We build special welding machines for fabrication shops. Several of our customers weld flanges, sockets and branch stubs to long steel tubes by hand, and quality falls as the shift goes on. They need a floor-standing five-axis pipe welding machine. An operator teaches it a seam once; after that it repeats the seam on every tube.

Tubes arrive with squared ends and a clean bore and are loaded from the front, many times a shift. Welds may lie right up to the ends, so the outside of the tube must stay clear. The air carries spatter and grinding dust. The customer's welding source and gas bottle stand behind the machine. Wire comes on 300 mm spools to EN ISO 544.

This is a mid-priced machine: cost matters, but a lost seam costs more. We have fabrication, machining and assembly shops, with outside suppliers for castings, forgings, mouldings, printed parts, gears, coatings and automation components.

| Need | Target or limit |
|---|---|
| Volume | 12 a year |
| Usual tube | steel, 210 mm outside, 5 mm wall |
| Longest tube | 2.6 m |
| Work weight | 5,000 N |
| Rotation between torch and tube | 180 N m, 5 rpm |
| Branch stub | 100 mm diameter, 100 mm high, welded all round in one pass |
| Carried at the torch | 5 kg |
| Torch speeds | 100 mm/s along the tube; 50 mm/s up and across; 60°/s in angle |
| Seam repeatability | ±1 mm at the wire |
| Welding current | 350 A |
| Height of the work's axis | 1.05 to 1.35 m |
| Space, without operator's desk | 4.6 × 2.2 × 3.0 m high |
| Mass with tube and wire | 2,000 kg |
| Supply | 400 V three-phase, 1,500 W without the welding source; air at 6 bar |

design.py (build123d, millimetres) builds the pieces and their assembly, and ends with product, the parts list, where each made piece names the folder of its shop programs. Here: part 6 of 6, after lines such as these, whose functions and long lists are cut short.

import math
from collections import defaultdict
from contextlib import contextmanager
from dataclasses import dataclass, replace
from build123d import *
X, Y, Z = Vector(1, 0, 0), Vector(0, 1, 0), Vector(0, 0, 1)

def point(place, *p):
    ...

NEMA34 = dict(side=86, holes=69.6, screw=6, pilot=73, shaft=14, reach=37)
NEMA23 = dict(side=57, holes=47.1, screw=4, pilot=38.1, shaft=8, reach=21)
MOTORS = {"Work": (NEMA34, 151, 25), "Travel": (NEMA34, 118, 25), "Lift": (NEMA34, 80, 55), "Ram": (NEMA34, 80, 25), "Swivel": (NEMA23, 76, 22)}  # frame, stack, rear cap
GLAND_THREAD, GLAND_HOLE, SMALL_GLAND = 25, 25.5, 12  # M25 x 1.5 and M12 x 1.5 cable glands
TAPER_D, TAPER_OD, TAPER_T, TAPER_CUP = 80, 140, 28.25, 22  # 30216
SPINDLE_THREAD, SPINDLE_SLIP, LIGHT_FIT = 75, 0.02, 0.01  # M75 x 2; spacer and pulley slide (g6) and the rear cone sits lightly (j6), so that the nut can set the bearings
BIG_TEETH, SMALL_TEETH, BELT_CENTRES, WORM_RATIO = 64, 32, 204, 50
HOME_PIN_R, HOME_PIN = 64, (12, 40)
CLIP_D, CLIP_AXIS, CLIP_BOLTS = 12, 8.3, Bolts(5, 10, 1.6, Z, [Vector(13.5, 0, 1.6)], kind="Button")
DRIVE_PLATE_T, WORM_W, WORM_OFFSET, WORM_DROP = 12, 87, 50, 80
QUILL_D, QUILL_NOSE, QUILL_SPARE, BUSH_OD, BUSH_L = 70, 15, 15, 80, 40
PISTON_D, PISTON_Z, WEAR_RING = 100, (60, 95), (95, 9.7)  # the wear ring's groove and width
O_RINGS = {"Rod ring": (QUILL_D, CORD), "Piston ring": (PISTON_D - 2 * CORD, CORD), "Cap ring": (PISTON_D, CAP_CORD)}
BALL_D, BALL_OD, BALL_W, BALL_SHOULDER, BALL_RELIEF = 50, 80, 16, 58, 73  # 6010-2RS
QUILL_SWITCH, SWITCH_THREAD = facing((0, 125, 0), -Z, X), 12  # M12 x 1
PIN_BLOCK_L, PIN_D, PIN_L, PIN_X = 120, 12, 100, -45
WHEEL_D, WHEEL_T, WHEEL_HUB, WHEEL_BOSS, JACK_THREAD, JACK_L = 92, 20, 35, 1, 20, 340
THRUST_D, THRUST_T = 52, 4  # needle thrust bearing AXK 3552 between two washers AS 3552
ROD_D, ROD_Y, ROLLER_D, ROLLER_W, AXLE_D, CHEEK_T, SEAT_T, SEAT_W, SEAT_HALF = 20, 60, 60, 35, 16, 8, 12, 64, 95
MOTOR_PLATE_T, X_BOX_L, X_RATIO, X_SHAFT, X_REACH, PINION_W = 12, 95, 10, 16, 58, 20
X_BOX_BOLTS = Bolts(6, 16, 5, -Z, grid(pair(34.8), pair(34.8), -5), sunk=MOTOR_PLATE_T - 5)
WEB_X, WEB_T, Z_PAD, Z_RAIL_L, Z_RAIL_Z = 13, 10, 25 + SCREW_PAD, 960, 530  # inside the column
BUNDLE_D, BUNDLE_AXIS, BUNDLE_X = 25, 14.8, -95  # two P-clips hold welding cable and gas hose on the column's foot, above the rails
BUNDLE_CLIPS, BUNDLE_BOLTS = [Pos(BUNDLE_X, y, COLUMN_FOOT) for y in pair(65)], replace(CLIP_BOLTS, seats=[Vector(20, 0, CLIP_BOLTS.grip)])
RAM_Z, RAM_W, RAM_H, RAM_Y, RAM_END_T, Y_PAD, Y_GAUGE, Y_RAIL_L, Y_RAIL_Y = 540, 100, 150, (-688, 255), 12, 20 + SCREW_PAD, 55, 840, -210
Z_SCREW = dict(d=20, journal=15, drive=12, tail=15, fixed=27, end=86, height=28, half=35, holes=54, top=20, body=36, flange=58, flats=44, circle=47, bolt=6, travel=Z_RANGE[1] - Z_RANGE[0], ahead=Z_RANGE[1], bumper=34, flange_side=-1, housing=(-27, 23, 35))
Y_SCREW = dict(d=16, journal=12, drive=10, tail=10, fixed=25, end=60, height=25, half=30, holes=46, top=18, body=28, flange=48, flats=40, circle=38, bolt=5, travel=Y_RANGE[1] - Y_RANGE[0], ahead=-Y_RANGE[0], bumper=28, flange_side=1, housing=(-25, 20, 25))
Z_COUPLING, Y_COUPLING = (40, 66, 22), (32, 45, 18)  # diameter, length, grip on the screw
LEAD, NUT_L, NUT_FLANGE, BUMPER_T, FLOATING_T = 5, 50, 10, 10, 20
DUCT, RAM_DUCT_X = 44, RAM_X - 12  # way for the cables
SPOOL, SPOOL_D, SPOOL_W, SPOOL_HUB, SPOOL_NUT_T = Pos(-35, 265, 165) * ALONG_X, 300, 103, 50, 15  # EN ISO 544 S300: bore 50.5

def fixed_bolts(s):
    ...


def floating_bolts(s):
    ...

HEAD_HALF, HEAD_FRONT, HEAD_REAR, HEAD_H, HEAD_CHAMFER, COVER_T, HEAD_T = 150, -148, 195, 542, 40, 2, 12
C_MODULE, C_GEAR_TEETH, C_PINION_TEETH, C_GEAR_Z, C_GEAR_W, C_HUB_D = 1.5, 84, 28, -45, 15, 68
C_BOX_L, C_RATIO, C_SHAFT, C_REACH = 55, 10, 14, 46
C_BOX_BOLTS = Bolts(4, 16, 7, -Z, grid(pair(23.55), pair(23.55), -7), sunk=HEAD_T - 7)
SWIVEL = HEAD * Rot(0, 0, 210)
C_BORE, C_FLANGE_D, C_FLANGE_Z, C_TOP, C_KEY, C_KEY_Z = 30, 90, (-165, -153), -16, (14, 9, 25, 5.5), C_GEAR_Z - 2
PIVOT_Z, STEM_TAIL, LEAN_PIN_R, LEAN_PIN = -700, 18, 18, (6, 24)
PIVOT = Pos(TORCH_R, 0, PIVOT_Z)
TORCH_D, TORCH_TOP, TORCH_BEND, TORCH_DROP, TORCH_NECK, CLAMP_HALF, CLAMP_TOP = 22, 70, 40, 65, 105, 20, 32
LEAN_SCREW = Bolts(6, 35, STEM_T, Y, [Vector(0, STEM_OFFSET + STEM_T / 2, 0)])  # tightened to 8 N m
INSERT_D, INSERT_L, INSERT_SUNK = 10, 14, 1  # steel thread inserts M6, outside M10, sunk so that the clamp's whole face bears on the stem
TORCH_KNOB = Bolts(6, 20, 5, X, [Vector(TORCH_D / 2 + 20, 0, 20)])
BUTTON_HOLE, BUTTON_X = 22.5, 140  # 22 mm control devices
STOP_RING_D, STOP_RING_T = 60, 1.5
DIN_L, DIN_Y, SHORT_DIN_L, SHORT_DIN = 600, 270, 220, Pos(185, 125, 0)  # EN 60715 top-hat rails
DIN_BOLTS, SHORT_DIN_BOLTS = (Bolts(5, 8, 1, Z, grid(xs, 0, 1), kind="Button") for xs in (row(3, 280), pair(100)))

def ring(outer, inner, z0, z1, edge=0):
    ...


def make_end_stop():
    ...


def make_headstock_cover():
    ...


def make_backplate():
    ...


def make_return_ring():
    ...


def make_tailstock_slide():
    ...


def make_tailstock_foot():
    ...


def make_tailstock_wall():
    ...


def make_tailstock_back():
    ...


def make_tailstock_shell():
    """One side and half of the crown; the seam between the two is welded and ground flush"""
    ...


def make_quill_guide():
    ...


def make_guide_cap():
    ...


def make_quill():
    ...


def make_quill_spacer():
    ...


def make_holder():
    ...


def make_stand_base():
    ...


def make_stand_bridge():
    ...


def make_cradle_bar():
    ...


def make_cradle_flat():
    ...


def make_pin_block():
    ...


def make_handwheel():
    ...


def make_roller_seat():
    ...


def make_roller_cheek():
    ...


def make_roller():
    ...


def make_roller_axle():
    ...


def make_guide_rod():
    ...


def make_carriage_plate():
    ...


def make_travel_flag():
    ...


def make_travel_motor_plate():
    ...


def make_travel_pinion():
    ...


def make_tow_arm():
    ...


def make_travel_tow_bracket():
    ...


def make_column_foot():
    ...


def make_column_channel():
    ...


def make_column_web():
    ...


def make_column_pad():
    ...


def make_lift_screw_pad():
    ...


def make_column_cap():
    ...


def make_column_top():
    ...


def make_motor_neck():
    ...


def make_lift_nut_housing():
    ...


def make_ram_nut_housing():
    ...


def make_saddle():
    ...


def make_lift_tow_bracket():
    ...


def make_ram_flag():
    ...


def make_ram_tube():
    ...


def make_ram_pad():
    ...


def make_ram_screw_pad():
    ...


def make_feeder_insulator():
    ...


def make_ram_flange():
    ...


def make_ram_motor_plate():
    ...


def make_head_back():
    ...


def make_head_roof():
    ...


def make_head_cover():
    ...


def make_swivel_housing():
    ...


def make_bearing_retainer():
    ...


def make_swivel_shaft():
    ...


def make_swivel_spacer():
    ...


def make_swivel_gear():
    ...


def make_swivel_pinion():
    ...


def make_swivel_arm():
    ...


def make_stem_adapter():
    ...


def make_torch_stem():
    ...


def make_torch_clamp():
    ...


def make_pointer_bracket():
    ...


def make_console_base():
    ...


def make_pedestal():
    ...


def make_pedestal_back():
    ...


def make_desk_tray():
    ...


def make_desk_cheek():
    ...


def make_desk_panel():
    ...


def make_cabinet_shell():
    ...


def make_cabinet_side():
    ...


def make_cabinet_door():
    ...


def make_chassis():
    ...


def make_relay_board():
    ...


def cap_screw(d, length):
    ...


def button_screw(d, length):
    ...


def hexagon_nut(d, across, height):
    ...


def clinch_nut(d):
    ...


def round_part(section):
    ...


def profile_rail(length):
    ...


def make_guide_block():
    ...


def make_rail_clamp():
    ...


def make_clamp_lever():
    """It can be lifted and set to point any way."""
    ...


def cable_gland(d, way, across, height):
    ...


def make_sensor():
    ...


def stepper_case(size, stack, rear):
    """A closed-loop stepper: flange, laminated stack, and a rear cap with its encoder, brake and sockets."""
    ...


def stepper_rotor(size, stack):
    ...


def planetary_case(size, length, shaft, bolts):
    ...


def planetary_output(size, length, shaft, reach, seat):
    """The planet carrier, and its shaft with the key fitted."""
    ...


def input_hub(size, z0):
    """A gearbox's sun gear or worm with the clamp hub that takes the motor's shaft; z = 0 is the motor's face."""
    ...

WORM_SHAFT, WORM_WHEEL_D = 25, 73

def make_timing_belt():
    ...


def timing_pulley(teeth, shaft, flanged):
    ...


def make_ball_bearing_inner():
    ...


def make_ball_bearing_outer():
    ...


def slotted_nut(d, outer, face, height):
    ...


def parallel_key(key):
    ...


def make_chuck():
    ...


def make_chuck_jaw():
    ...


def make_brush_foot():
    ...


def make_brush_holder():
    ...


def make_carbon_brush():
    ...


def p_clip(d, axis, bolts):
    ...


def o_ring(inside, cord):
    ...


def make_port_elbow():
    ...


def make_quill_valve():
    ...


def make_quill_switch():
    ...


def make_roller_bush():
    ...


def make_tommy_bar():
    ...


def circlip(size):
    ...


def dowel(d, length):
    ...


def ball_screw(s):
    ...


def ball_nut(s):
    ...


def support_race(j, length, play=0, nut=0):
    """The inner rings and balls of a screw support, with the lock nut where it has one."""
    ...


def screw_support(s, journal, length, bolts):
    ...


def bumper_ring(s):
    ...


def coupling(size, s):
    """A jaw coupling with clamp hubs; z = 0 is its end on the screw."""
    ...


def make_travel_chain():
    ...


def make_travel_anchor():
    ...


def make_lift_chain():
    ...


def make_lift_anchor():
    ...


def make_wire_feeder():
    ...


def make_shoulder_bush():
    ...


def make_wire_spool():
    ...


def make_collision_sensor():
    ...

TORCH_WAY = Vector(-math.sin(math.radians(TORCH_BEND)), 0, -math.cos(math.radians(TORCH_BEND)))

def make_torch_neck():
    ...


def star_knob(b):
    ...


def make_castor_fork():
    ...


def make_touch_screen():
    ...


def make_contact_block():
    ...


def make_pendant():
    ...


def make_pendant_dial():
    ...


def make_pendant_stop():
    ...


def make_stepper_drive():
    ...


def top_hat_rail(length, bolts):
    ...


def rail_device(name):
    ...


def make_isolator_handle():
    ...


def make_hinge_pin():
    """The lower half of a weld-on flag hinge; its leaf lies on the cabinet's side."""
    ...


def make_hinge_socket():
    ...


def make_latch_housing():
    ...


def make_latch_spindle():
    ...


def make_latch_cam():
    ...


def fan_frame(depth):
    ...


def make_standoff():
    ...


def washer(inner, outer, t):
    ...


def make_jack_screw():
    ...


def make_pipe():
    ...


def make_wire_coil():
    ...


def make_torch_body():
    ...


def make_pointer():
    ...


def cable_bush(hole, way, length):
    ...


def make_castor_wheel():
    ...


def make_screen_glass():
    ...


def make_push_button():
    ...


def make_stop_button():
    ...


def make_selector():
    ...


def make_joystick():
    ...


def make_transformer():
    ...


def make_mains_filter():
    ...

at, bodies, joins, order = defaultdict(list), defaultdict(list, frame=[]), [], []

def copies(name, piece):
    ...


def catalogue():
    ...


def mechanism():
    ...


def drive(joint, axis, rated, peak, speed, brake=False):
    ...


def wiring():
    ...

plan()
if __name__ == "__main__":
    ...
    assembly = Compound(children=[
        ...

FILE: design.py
        *copies("Worm", input_hub(NEMA34, -WORM_DROP - 45)),  # Worm
        *copies("Work motor", stepper_case(*MOTORS["Work"])),  # Work motor
        *copies("Work rotor", stepper_rotor(*MOTORS["Work"][:2])),  # Work rotor
        *copies("Small pulley", timing_pulley(SMALL_TEETH, WORM_SHAFT, flanged=True)),  # Small pulley
        *copies("Shaft washer", washer(6.4, 30, 1.6)),  # Shaft washer
        *copies("Big pulley", timing_pulley(BIG_TEETH, TAPER_D, flanged=False)),  # Big pulley
        *copies("Spindle nut", slotted_nut(SPINDLE_THREAD, 98, 90, 18)),  # Spindle nut
        *copies("Home pin", dowel(*HOME_PIN)),  # Home pin
        *copies("Timing belt", make_timing_belt()),  # Timing belt
        *copies("Headstock cover", make_headstock_cover()),  # Headstock cover
        *copies("Clinch nut M3", clinch_nut(3)),  # Clinch nut M3
        *copies("Backplate", make_backplate()),  # Backplate
        *copies("Return ring", make_return_ring()),  # Return ring
        *copies("Brush foot", make_brush_foot()),  # Brush foot
        *copies("Brush holder", make_brush_holder()),  # Brush holder
        *copies("Carbon brush", make_carbon_brush()),  # Carbon brush
        *copies("Cable clip", p_clip(CLIP_D, CLIP_AXIS, CLIP_BOLTS)),  # Cable clip
        *copies("Bundle clip", p_clip(BUNDLE_D, BUNDLE_AXIS, BUNDLE_BOLTS)),  # Bundle clip
        *copies("Chuck", make_chuck()),  # Chuck
        *copies("Chuck jaw", make_chuck_jaw()),  # Chuck jaw
        *copies("Guide block", make_guide_block()),  # Guide block
        *copies("Rail clamp", make_rail_clamp()),  # Rail clamp
        *copies("Clamp lever", make_clamp_lever()),  # Clamp lever
        *copies("Cradle bar", make_cradle_bar()),  # Cradle bar
        *copies("Stand bridge", make_stand_bridge()),  # Stand bridge
        *copies("Stand base", make_stand_base()),  # Stand base
        *copies("Cradle flat", make_cradle_flat()),  # Cradle flat
        *copies("Pin block", make_pin_block()),  # Pin block
        *copies("Stop pin", dowel(PIN_D, PIN_L)),  # Stop pin
        *copies("Tommy bar", make_tommy_bar()),  # Tommy bar
        *copies("Thrust washer", washer(WHEEL_HUB, THRUST_D, 1)),  # Thrust washer
        *copies("Thrust needles", round_part(ring(THRUST_D, WHEEL_HUB, 1, THRUST_T))),  # Thrust needles
        *copies("Handwheel", make_handwheel()),  # Handwheel
        *copies("Wheel circlip", circlip(WHEEL_HUB)),  # Wheel circlip
        *copies("Roller seat", make_roller_seat()),  # Roller seat
        *copies("Roller cheek", make_roller_cheek()),  # Roller cheek
        *copies("Jack screw", make_jack_screw()),  # Jack screw
        *copies("Guide rod", make_guide_rod()),  # Guide rod
        *copies("Roller", make_roller()),  # Roller
        *copies("Roller bush", make_roller_bush()),  # Roller bush
        *copies("Roller axle", make_roller_axle()),  # Roller axle
        *copies("Axle circlip", circlip(AXLE_D)),  # Axle circlip
        *copies("Rod washer", washer(8.4, 24, 2)),  # Rod washer
        *copies("Tailstock slide", make_tailstock_slide()),  # Tailstock slide
        *copies("Tailstock foot", make_tailstock_foot()),  # Tailstock foot
        *copies("Tailstock wall", make_tailstock_wall()),  # Tailstock wall
        *copies("Tailstock back", make_tailstock_back()),  # Tailstock back
        *copies("Tailstock shell", make_tailstock_shell()),  # Tailstock shell
        *copies("Quill guide", make_quill_guide()),  # Quill guide
        *copies("Quill bush", washer(QUILL_D, BUSH_OD, BUSH_L)),  # Quill bush
        *copies("Quill", make_quill()),  # Quill
        *copies("Rod ring", o_ring(*O_RINGS["Rod ring"])),  # Rod ring
        *copies("Piston ring", o_ring(*O_RINGS["Piston ring"])),  # Piston ring
        *copies("Cap ring", o_ring(*O_RINGS["Cap ring"])),  # Cap ring
        *copies("Wear ring", washer(WEAR_RING[0], PISTON_D - 0.05, WEAR_RING[1] - 0.2)),  # Wear ring
        *copies("Guide cap", make_guide_cap()),  # Guide cap
        *copies("Port elbow", make_port_elbow()),  # Port elbow
        *copies("Quill valve", make_quill_valve()),  # Quill valve
        *copies("Quill switch", make_quill_switch()),  # Quill switch
        *copies("Switch nut", hexagon_nut(SWITCH_THREAD, 17, 4)),  # Switch nut
        *copies("Bearing inner", make_ball_bearing_inner()),  # Bearing inner
        *copies("Bearing outer", make_ball_bearing_outer()),  # Bearing outer
        *copies("Quill spacer", make_quill_spacer()),  # Quill spacer
        *copies("Holder", make_holder()),  # Holder
        *copies("Bearing nut", slotted_nut(BALL_D, 70, 61, 14)),  # Bearing nut
        *copies("End stop", make_end_stop()),  # End stop
        *copies("Carriage plate", make_carriage_plate()),  # Carriage plate
        *copies("Travel flag", make_travel_flag()),  # Travel flag
        *copies("Travel motor plate", make_travel_motor_plate()),  # Travel motor plate
        *copies("Travel gearbox", planetary_case(NEMA34, X_BOX_L, X_SHAFT, X_BOX_BOLTS)),  # Travel gearbox
        *copies("Travel output", planetary_output(NEMA34, X_BOX_L, X_SHAFT, X_REACH, PINION_W)),  # Travel output
        *copies("Travel input", input_hub(NEMA34, 8.5 - 2 * X_BOX_L / 3)),  # Travel input
        *copies("Travel pinion", make_travel_pinion()),  # Travel pinion
        *copies("Travel motor", stepper_case(*MOTORS["Travel"])),  # Travel motor
        *copies("Travel rotor", stepper_rotor(*MOTORS["Travel"][:2])),  # Travel rotor

        *copies("Travel anchor", make_travel_anchor()),  # Travel anchor
        *copies("Travel chain", make_travel_chain()),  # Travel chain
        *copies("Tow arm", make_tow_arm()),  # Tow arm
        *copies("Travel tow bracket", make_travel_tow_bracket()),  # Travel tow bracket
        *copies("Column foot", make_column_foot()),  # Column foot
        *copies("Column channel", make_column_channel()),  # Column channel
        *copies("Column web", make_column_web()),  # Column web
        *copies("Column cap", make_column_cap()),  # Column cap
        *copies("Column pad", make_column_pad()),  # Column pad
        *copies("Lift screw pad", make_lift_screw_pad()),  # Lift screw pad
        *copies("Lift rail", profile_rail(Z_RAIL_L)),  # Lift rail
        *copies("End switch", make_sensor()),  # End switch
        *copies("Lift screw", ball_screw(Z_SCREW)),  # Lift screw
        *copies("Lift nut", ball_nut(Z_SCREW)),  # Lift nut
        *copies("Lift nut housing", make_lift_nut_housing()),  # Lift nut housing
        *copies("Lift bumper", bumper_ring(Z_SCREW)),  # Lift bumper
        *copies("Lift fixed support", screw_support(Z_SCREW, Z_SCREW["journal"], Z_SCREW["fixed"], fixed_bolts(Z_SCREW))),  # Lift fixed support
        *copies("Lift fixed race", round_part(support_race(Z_SCREW["journal"], Z_SCREW["fixed"], nut=9))),  # Lift fixed race
        *copies("Lift floating support", screw_support(Z_SCREW, Z_SCREW["tail"], FLOATING_T, floating_bolts(Z_SCREW))),  # Lift floating support
        *copies("Lift floating race", round_part(support_race(Z_SCREW["tail"], FLOATING_T))),  # Lift floating race
        *copies("Ram tube", make_ram_tube()),  # Ram tube
        *copies("Ram pad", make_ram_pad()),  # Ram pad
        *copies("Ram screw pad", make_ram_screw_pad()),  # Ram screw pad
        *copies("Ram flange", make_ram_flange()),  # Ram flange
        *copies("Ram motor plate", make_ram_motor_plate()),  # Ram motor plate
        *copies("Cable bush", cable_bush(DUCT, C_BORE + 2, HEAD_T)),  # Cable bush
        *copies("Ram rail", profile_rail(Y_RAIL_L)),  # Ram rail
        *copies("Ram screw", ball_screw(Y_SCREW)),  # Ram screw
        *copies("Ram nut", ball_nut(Y_SCREW)),  # Ram nut
        *copies("Ram nut housing", make_ram_nut_housing()),  # Ram nut housing
        *copies("Ram bumper", bumper_ring(Y_SCREW)),  # Ram bumper
        *copies("Ram fixed support", screw_support(Y_SCREW, Y_SCREW["journal"], Y_SCREW["fixed"], fixed_bolts(Y_SCREW))),  # Ram fixed support
        *copies("Ram fixed race", round_part(support_race(Y_SCREW["journal"], Y_SCREW["fixed"], nut=9))),  # Ram fixed race
        *copies("Ram floating support", screw_support(Y_SCREW, Y_SCREW["tail"], FLOATING_T, floating_bolts(Y_SCREW))),  # Ram floating support
        *copies("Ram floating race", round_part(support_race(Y_SCREW["tail"], FLOATING_T))),  # Ram floating race
        *copies("Ram coupling", coupling(Y_COUPLING, Y_SCREW)),  # Ram coupling
        *copies("Ram motor", stepper_case(*MOTORS["Ram"])),  # Ram motor
        *copies("Ram rotor", stepper_rotor(*MOTORS["Ram"][:2])),  # Ram rotor
        *copies("Saddle", make_saddle()),  # Saddle
        *copies("Ram flag", make_ram_flag()),  # Ram flag
        *copies("Column top", make_column_top()),  # Column top
        *copies("Motor neck", make_motor_neck()),  # Motor neck
        *copies("Lift coupling", coupling(Z_COUPLING, Z_SCREW)),  # Lift coupling
        *copies("Lift motor", stepper_case(*MOTORS["Lift"])),  # Lift motor
        *copies("Lift rotor", stepper_rotor(*MOTORS["Lift"][:2])),  # Lift rotor
        *copies("Lift anchor", make_lift_anchor()),  # Lift anchor
        *copies("Lift chain", make_lift_chain()),  # Lift chain
        *copies("Lift tow bracket", make_lift_tow_bracket()),  # Lift tow bracket
        *copies("Head back", make_head_back()),  # Head back
        *copies("Swivel shaft", make_swivel_shaft()),  # Swivel shaft
        *copies("Swivel housing", make_swivel_housing()),  # Swivel housing
        *copies("Bearing retainer", make_bearing_retainer()),  # Bearing retainer
        *copies("Swivel spacer", make_swivel_spacer()),  # Swivel spacer
        *copies("Swivel key", parallel_key(C_KEY)),  # Swivel key
        *copies("Swivel gear", make_swivel_gear()),  # Swivel gear
        *copies("Head roof", make_head_roof()),  # Head roof
        *copies("Swivel gearbox", planetary_case(NEMA23, C_BOX_L, C_SHAFT, C_BOX_BOLTS)),  # Swivel gearbox
        *copies("Swivel output", planetary_output(NEMA23, C_BOX_L, C_SHAFT, C_REACH, C_GEAR_W + 2)),  # Swivel output
        *copies("Swivel input", input_hub(NEMA23, 8.5 - 2 * C_BOX_L / 3)),  # Swivel input
        *copies("Swivel pinion", make_swivel_pinion()),  # Swivel pinion
        *copies("Swivel motor", stepper_case(*MOTORS["Swivel"])),  # Swivel motor
        *copies("Swivel rotor", stepper_rotor(*MOTORS["Swivel"][:2])),  # Swivel rotor
        *copies("Swivel arm", make_swivel_arm()),  # Swivel arm
        *copies("Collision sensor", make_collision_sensor()),  # Collision sensor
        *copies("Torch stem", make_torch_stem()),  # Torch stem
        *copies("Stem adapter", make_stem_adapter()),  # Stem adapter
        *copies("Pointer bracket", make_pointer_bracket()),  # Pointer bracket
        *copies("Pointer", make_pointer()),  # Pointer
        *copies("Pointer nut", hexagon_nut(12, 15, 2.5)),  # Pointer nut
        *copies("Torch clamp", make_torch_clamp()),  # Torch clamp
        *copies("Lean pin", dowel(*LEAN_PIN)),  # Lean pin
        *copies("Thread insert", washer(6, INSERT_D, INSERT_L)),  # Thread insert
        *copies("Torch body", make_torch_body()),  # Torch body
        *copies("Torch neck", make_torch_neck()),  # Torch neck
        *copies("Torch knob", star_knob(TORCH_KNOB)),  # Torch knob
        *copies("Lean screw", cap_screw(LEAN_SCREW.d, LEAN_SCREW.length)),  # Lean screw
        *copies("Head cover", make_head_cover()),  # Head cover
        *copies("Feeder insulator", make_feeder_insulator()),  # Feeder insulator
        *copies("Shoulder bush", make_shoulder_bush()),  # Shoulder bush
        *copies("Wire feeder", make_wire_feeder()),  # Wire feeder
        *copies("Wire spool", make_wire_spool()),  # Wire spool
        *copies("Wire coil", make_wire_coil()),  # Wire coil
        *copies("Spool nut", washer(SPOOL_HUB, 74, SPOOL_NUT_T)),  # Spool nut
        *copies("Cabinet shell", make_cabinet_shell()),  # Cabinet shell
        *copies("Clinch nut M4", clinch_nut(4)),  # Clinch nut M4
        *copies("Chassis", make_chassis()),  # Chassis
        *copies("Clinch nut M5", clinch_nut(5)),  # Clinch nut M5
        *copies("Clinch nut M6", clinch_nut(6)),  # Clinch nut M6
        *copies("Cabinet side", make_cabinet_side()),  # Cabinet side
        *copies("Fan", fan_frame(25)),  # Fan
        *copies("Outlet filter", fan_frame(14)),  # Outlet filter
        *copies("Small cable gland", cable_gland(SMALL_GLAND, 6.5, 15, 20)),  # Small cable gland
        *copies("Small gland nut", hexagon_nut(SMALL_GLAND, 17, 5)),  # Small gland nut
        *copies("Top hat rail", top_hat_rail(DIN_L, DIN_BOLTS)),  # Top hat rail
        *copies("Short top hat rail", top_hat_rail(SHORT_DIN_L, SHORT_DIN_BOLTS)),  # Short top hat rail
        *copies("PLC", rail_device("PLC")),  # PLC
        *copies("Control supply", rail_device("Control supply")),  # Control supply
        *copies("Safety relay", rail_device("Safety relay")),  # Safety relay
        *copies("Fuse row", rail_device("Fuse row")),  # Fuse row
        *copies("Contactor", rail_device("Contactor")),  # Contactor
        *copies("Breaker", rail_device("Breaker")),  # Breaker
        *copies("Isolator", rail_device("Isolator")),  # Isolator
        *copies("Terminal row", rail_device("Terminal row")),  # Terminal row
        *copies("Feed drive", rail_device("Feed drive")),  # Feed drive
        *copies("Circuit protector", rail_device("Circuit protector")),  # Circuit protector
        *copies("Stepper drive", make_stepper_drive()),  # Stepper drive
        *copies("Transformer", make_transformer()),  # Transformer
        *copies("Mains filter", make_mains_filter()),  # Mains filter
        *copies("Standoff", make_standoff()),  # Standoff
        *copies("Relay board", make_relay_board()),  # Relay board
        *copies("Cabinet door", make_cabinet_door()),  # Cabinet door
        *copies("Hinge pin", make_hinge_pin()),  # Hinge pin
        *copies("Hinge socket", make_hinge_socket()),  # Hinge socket
        *copies("Latch housing", make_latch_housing()),  # Latch housing
        *copies("Latch spindle", make_latch_spindle()),  # Latch spindle
        *copies("Latch cam", make_latch_cam()),  # Latch cam
        *copies("Isolator handle", make_isolator_handle()),  # Isolator handle
        *copies("Handle nut", hexagon_nut(22, 26, 2.5)),  # Handle nut
        *copies("Console base", make_console_base()),  # Console base
        *copies("Pedestal", make_pedestal()),  # Pedestal
        *copies("Pedestal back", make_pedestal_back()),  # Pedestal back
        *copies("Weld nut", hexagon_nut(GLAND_THREAD, 32, 6)),  # Weld nut
        *copies("Desk tray", make_desk_tray()),  # Desk tray
        *copies("Desk cheek", make_desk_cheek()),  # Desk cheek
        *copies("Castor fork", make_castor_fork()),  # Castor fork
        *copies("Castor wheel", make_castor_wheel()),  # Castor wheel
        *copies("Desk panel", make_desk_panel()),  # Desk panel
        *copies("Touch screen", make_touch_screen()),  # Touch screen
        *copies("Screen glass", make_screen_glass()),  # Screen glass
        *copies("Start button", make_push_button()),  # Start button
        *copies("Hold button", make_push_button()),  # Hold button
        *copies("Stop button", make_stop_button()),  # Stop button
        *copies("Selector", make_selector()),  # Selector
        *copies("Joystick", make_joystick()),  # Joystick
        *copies("Contact block", make_contact_block()),  # Contact block
        *copies("Pendant", make_pendant()),  # Pendant
        *copies("Pendant dial", make_pendant_dial()),  # Pendant dial
        *copies("Pendant stop", make_pendant_stop()),  # Pendant stop
        *copies("Stop ring", washer(BUTTON_HOLE, STOP_RING_D, STOP_RING_T)),  # Stop ring
        *copies("Pipe", make_pipe()),  # Pipe
        *copies("Button screw M4x8", button_screw(4, 8)),  # Button screw M4x8
        *copies("Button screw M4x10", button_screw(4, 10)),  # Button screw M4x10
        *copies("Button screw M5x8", button_screw(5, 8)),  # Button screw M5x8
        *copies("Button screw M5x10", button_screw(5, 10)),  # Button screw M5x10
        *copies("Button screw M5x12", button_screw(5, 12)),  # Button screw M5x12
        *copies("Button screw M6x10", button_screw(6, 10)),  # Button screw M6x10
        *copies("Button screw M8x12", button_screw(8, 12)),  # Button screw M8x12
        *copies("Cap screw M3x6", cap_screw(3, 6)),  # Cap screw M3x6
        *copies("Cap screw M3x18", cap_screw(3, 18)),  # Cap screw M3x18
        *copies("Cap screw M3x20", cap_screw(3, 20)),  # Cap screw M3x20
        *copies("Cap screw M4x8", cap_screw(4, 8)),  # Cap screw M4x8
        *copies("Cap screw M4x12", cap_screw(4, 12)),  # Cap screw M4x12
        *copies("Cap screw M4x16", cap_screw(4, 16)),  # Cap screw M4x16
        *copies("Cap screw M4x40", cap_screw(4, 40)),  # Cap screw M4x40
        *copies("Cap screw M5x10", cap_screw(5, 10)),  # Cap screw M5x10
        *copies("Cap screw M5x12", cap_screw(5, 12)),  # Cap screw M5x12
        *copies("Cap screw M5x14", cap_screw(5, 14)),  # Cap screw M5x14
        *copies("Cap screw M5x16", cap_screw(5, 16)),  # Cap screw M5x16
        *copies("Cap screw M5x20", cap_screw(5, 20)),  # Cap screw M5x20
        *copies("Cap screw M5x45", cap_screw(5, 45)),  # Cap screw M5x45
        *copies("Cap screw M5x50", cap_screw(5, 50)),  # Cap screw M5x50
        *copies("Cap screw M6x10", cap_screw(6, 10)),  # Cap screw M6x10
        *copies("Cap screw M6x16", cap_screw(6, 16)),  # Cap screw M6x16
        *copies("Cap screw M6x20", cap_screw(6, 20)),  # Cap screw M6x20
        *copies("Cap screw M6x25", cap_screw(6, 25)),  # Cap screw M6x25
        *copies("Cap screw M8x12", cap_screw(8, 12)),  # Cap screw M8x12
        *copies("Cap screw M8x16", cap_screw(8, 16)),  # Cap screw M8x16
        *copies("Cap screw M8x20", cap_screw(8, 20)),  # Cap screw M8x20
        *copies("Cap screw M8x25", cap_screw(8, 25)),  # Cap screw M8x25
        *copies("Cap screw M8x30", cap_screw(8, 30)),  # Cap screw M8x30
        *copies("Cap screw M8x35", cap_screw(8, 35)),  # Cap screw M8x35
        *copies("Cap screw M10x25", cap_screw(10, 25)),  # Cap screw M10x25
        *copies("Cap screw M10x30", cap_screw(10, 30)),  # Cap screw M10x30
        *copies("Cap screw M10x55", cap_screw(10, 55)),  # Cap screw M10x55
        *copies("Cap screw M12x35", cap_screw(12, 35)),  # Cap screw M12x35
        *copies("Cap screw M16x45", cap_screw(16, 45)),  # Cap screw M16x45
        *copies("Dowel 4x16", dowel(4, 16)),  # Dowel 4x16
        *copies("Dowel 5x20", dowel(5, 20)),  # Dowel 5x20
        *copies("Dowel 8x20", dowel(8, 20)),  # Dowel 8x20
        *copies("Dowel 10x20", dowel(10, 20)),  # Dowel 10x20
        *copies("Dowel 10x30", dowel(10, 30)),  # Dowel 10x30
        *copies("Dowel 10x100", dowel(10, 100)),  # Dowel 10x100
        *copies("Dowel 12x32", dowel(12, 32)),  # Dowel 12x32
    ])
    product = {
        "name": "Five-axis pipe welding machine",
        "yearly": 12,
        "pieces": catalogue(),
        # The head's pairs of dowel holes are finished through both pieces, screwed together on the bench, before the dowels are driven.
        "tolerances": {"together": [["Head back", "Head roof"], ["Head back", "Swivel housing"], ["Swivel shaft", "Swivel arm"], ["Torch stem", "Stem adapter"]]},
        "bodies": bodies,
        "joins": joins,
        **mechanism(),
        "drives": [drive("A", "Work", 180, 300, 30), drive("X", "Travel", 800, 2000, 100), drive("Z", "Lift", 2000, 4000, 50, brake=True), drive("Y", "Ram", 500, 2000, 50), drive("C", "Swivel", 20, 40, 60)],
        "tools": [{"on": "Torch clamp-1", "at": list(point(SWIVEL * PIVOT, TORCH_WAY * TORCH_NECK - Z * TORCH_DROP)), "payload_kg": 5}],
        # Supply: 400 V three-phase, 6 A, through isolator, breaker and mains filter. Its earth goes to the terminal row, and from there to a stud each on
        # chassis, door and bed. Leads of 16 mm2 bond the bed to the column and the column to the ram, past the guides and ball screws.
        # 60 V AC, 16 A: two contactors in series, transformer and a fuse each to the five stepper drives (8 A peak each) and the feed drive.
        # 24 V DC, 10 A: control supply to the circuit protector, whose channels feed PLC and screen (3 A), safety relay and contactors (2 A), the relay
        # board with gas valve and brake (2 A) and the fan (1 A), and by the terminal row the fixed sensors with the lamp (1 A), the travelling
        # sensors with the pointer (1 A) and the tailstock (1 A).
        # A, X, Z, Y, C: a PLC pulse output, a drive and a hybrid motor and encoder cable (9 mm) each; A goes to the headstock, X and Z through the travel chain,
        # Y and C through both chains. The Z cable also carries the brake, which relay K3 releases.
        # C needs no homing run: the PLC reads its absolute position, turns included, from the drive by RS-485, and its switch only checks that reading.
        # Wire feed, 24 V 5 A: the feed drive, started by a PLC output and set by one of 0 to 10 V; the black cable takes it and the gas (K2) to the feeder.
        # Two limits and a home switch on X, Z and Y, the switches of A and C, the collision sensor, the air pressure switch and the quill switch: PLC inputs,
        # by 4 mm leads; those that travel share the grey multicore cable, those of the air and the tailstock a 6 mm one.
        # Quill: two PLC outputs to the valve's coils, worked from the screen. The PLC draws it back only with A at rest and the arc off, and lets A turn only
        # while the quill switch sees the holder pressed up to the work, 5 to 25 short of its stroke's end; a tailstock that slips leaves that window too.
        # Screen, buttons, joystick and pendant: console conduit, and on from its end by a 6 mm lead to the PLC. The two stop buttons, in series, go by the conduit on two channels
        # to the safety relay, which drops both contactors and watches their mirror contacts, and cuts the 24 V of the board (its own lead to J1) and of the PLC's
        # outputs to the quill valve (in the 6 mm lead): drives, wire and arc stop, the brake closes, the quill stays.
        # Arc start (K1) and the voltage setting (the second 0 to 10 V output): 6 mm lead to the welding power source.
        # Welding current, 350 A: 70 mm2 to the feeder, twice 35 mm2 back from the brushes. The power source stands apart; its cables end on the floor.
        # Each cable is drawn as one strand, whatever its cores
        "cables": wiring(),
        "order": order,
        "beside": ["Console base-1"],
        "carries": [{"on": ["Chuck-1", "Chuck-2"], "newtons": 5000}],
        "show": [
            {"move": {"X": -800, "Y": 65, "C": -30}, "seconds": 1.2},
            {"move": {"Z": -22}, "seconds": 0.4},
            {"move": {"A": 360}, "seconds": 1.5, "steady": True},
            {"move": {"X": 750, "C": 0}, "seconds": 1.6, "steady": True},
            {"move": {"Z": 150, "Y": 200, "C": 180}, "seconds": 0.8},
            {"move": {"X": 0, "Y": 0, "Z": 0, "C": 0}, "seconds": 0.9},
        ],
        "spec": {"grams": 1575000, "volts": 400, "watts": 1500, "loads": [{"in": "Quill guide-1", "bar": 6}]},
    }
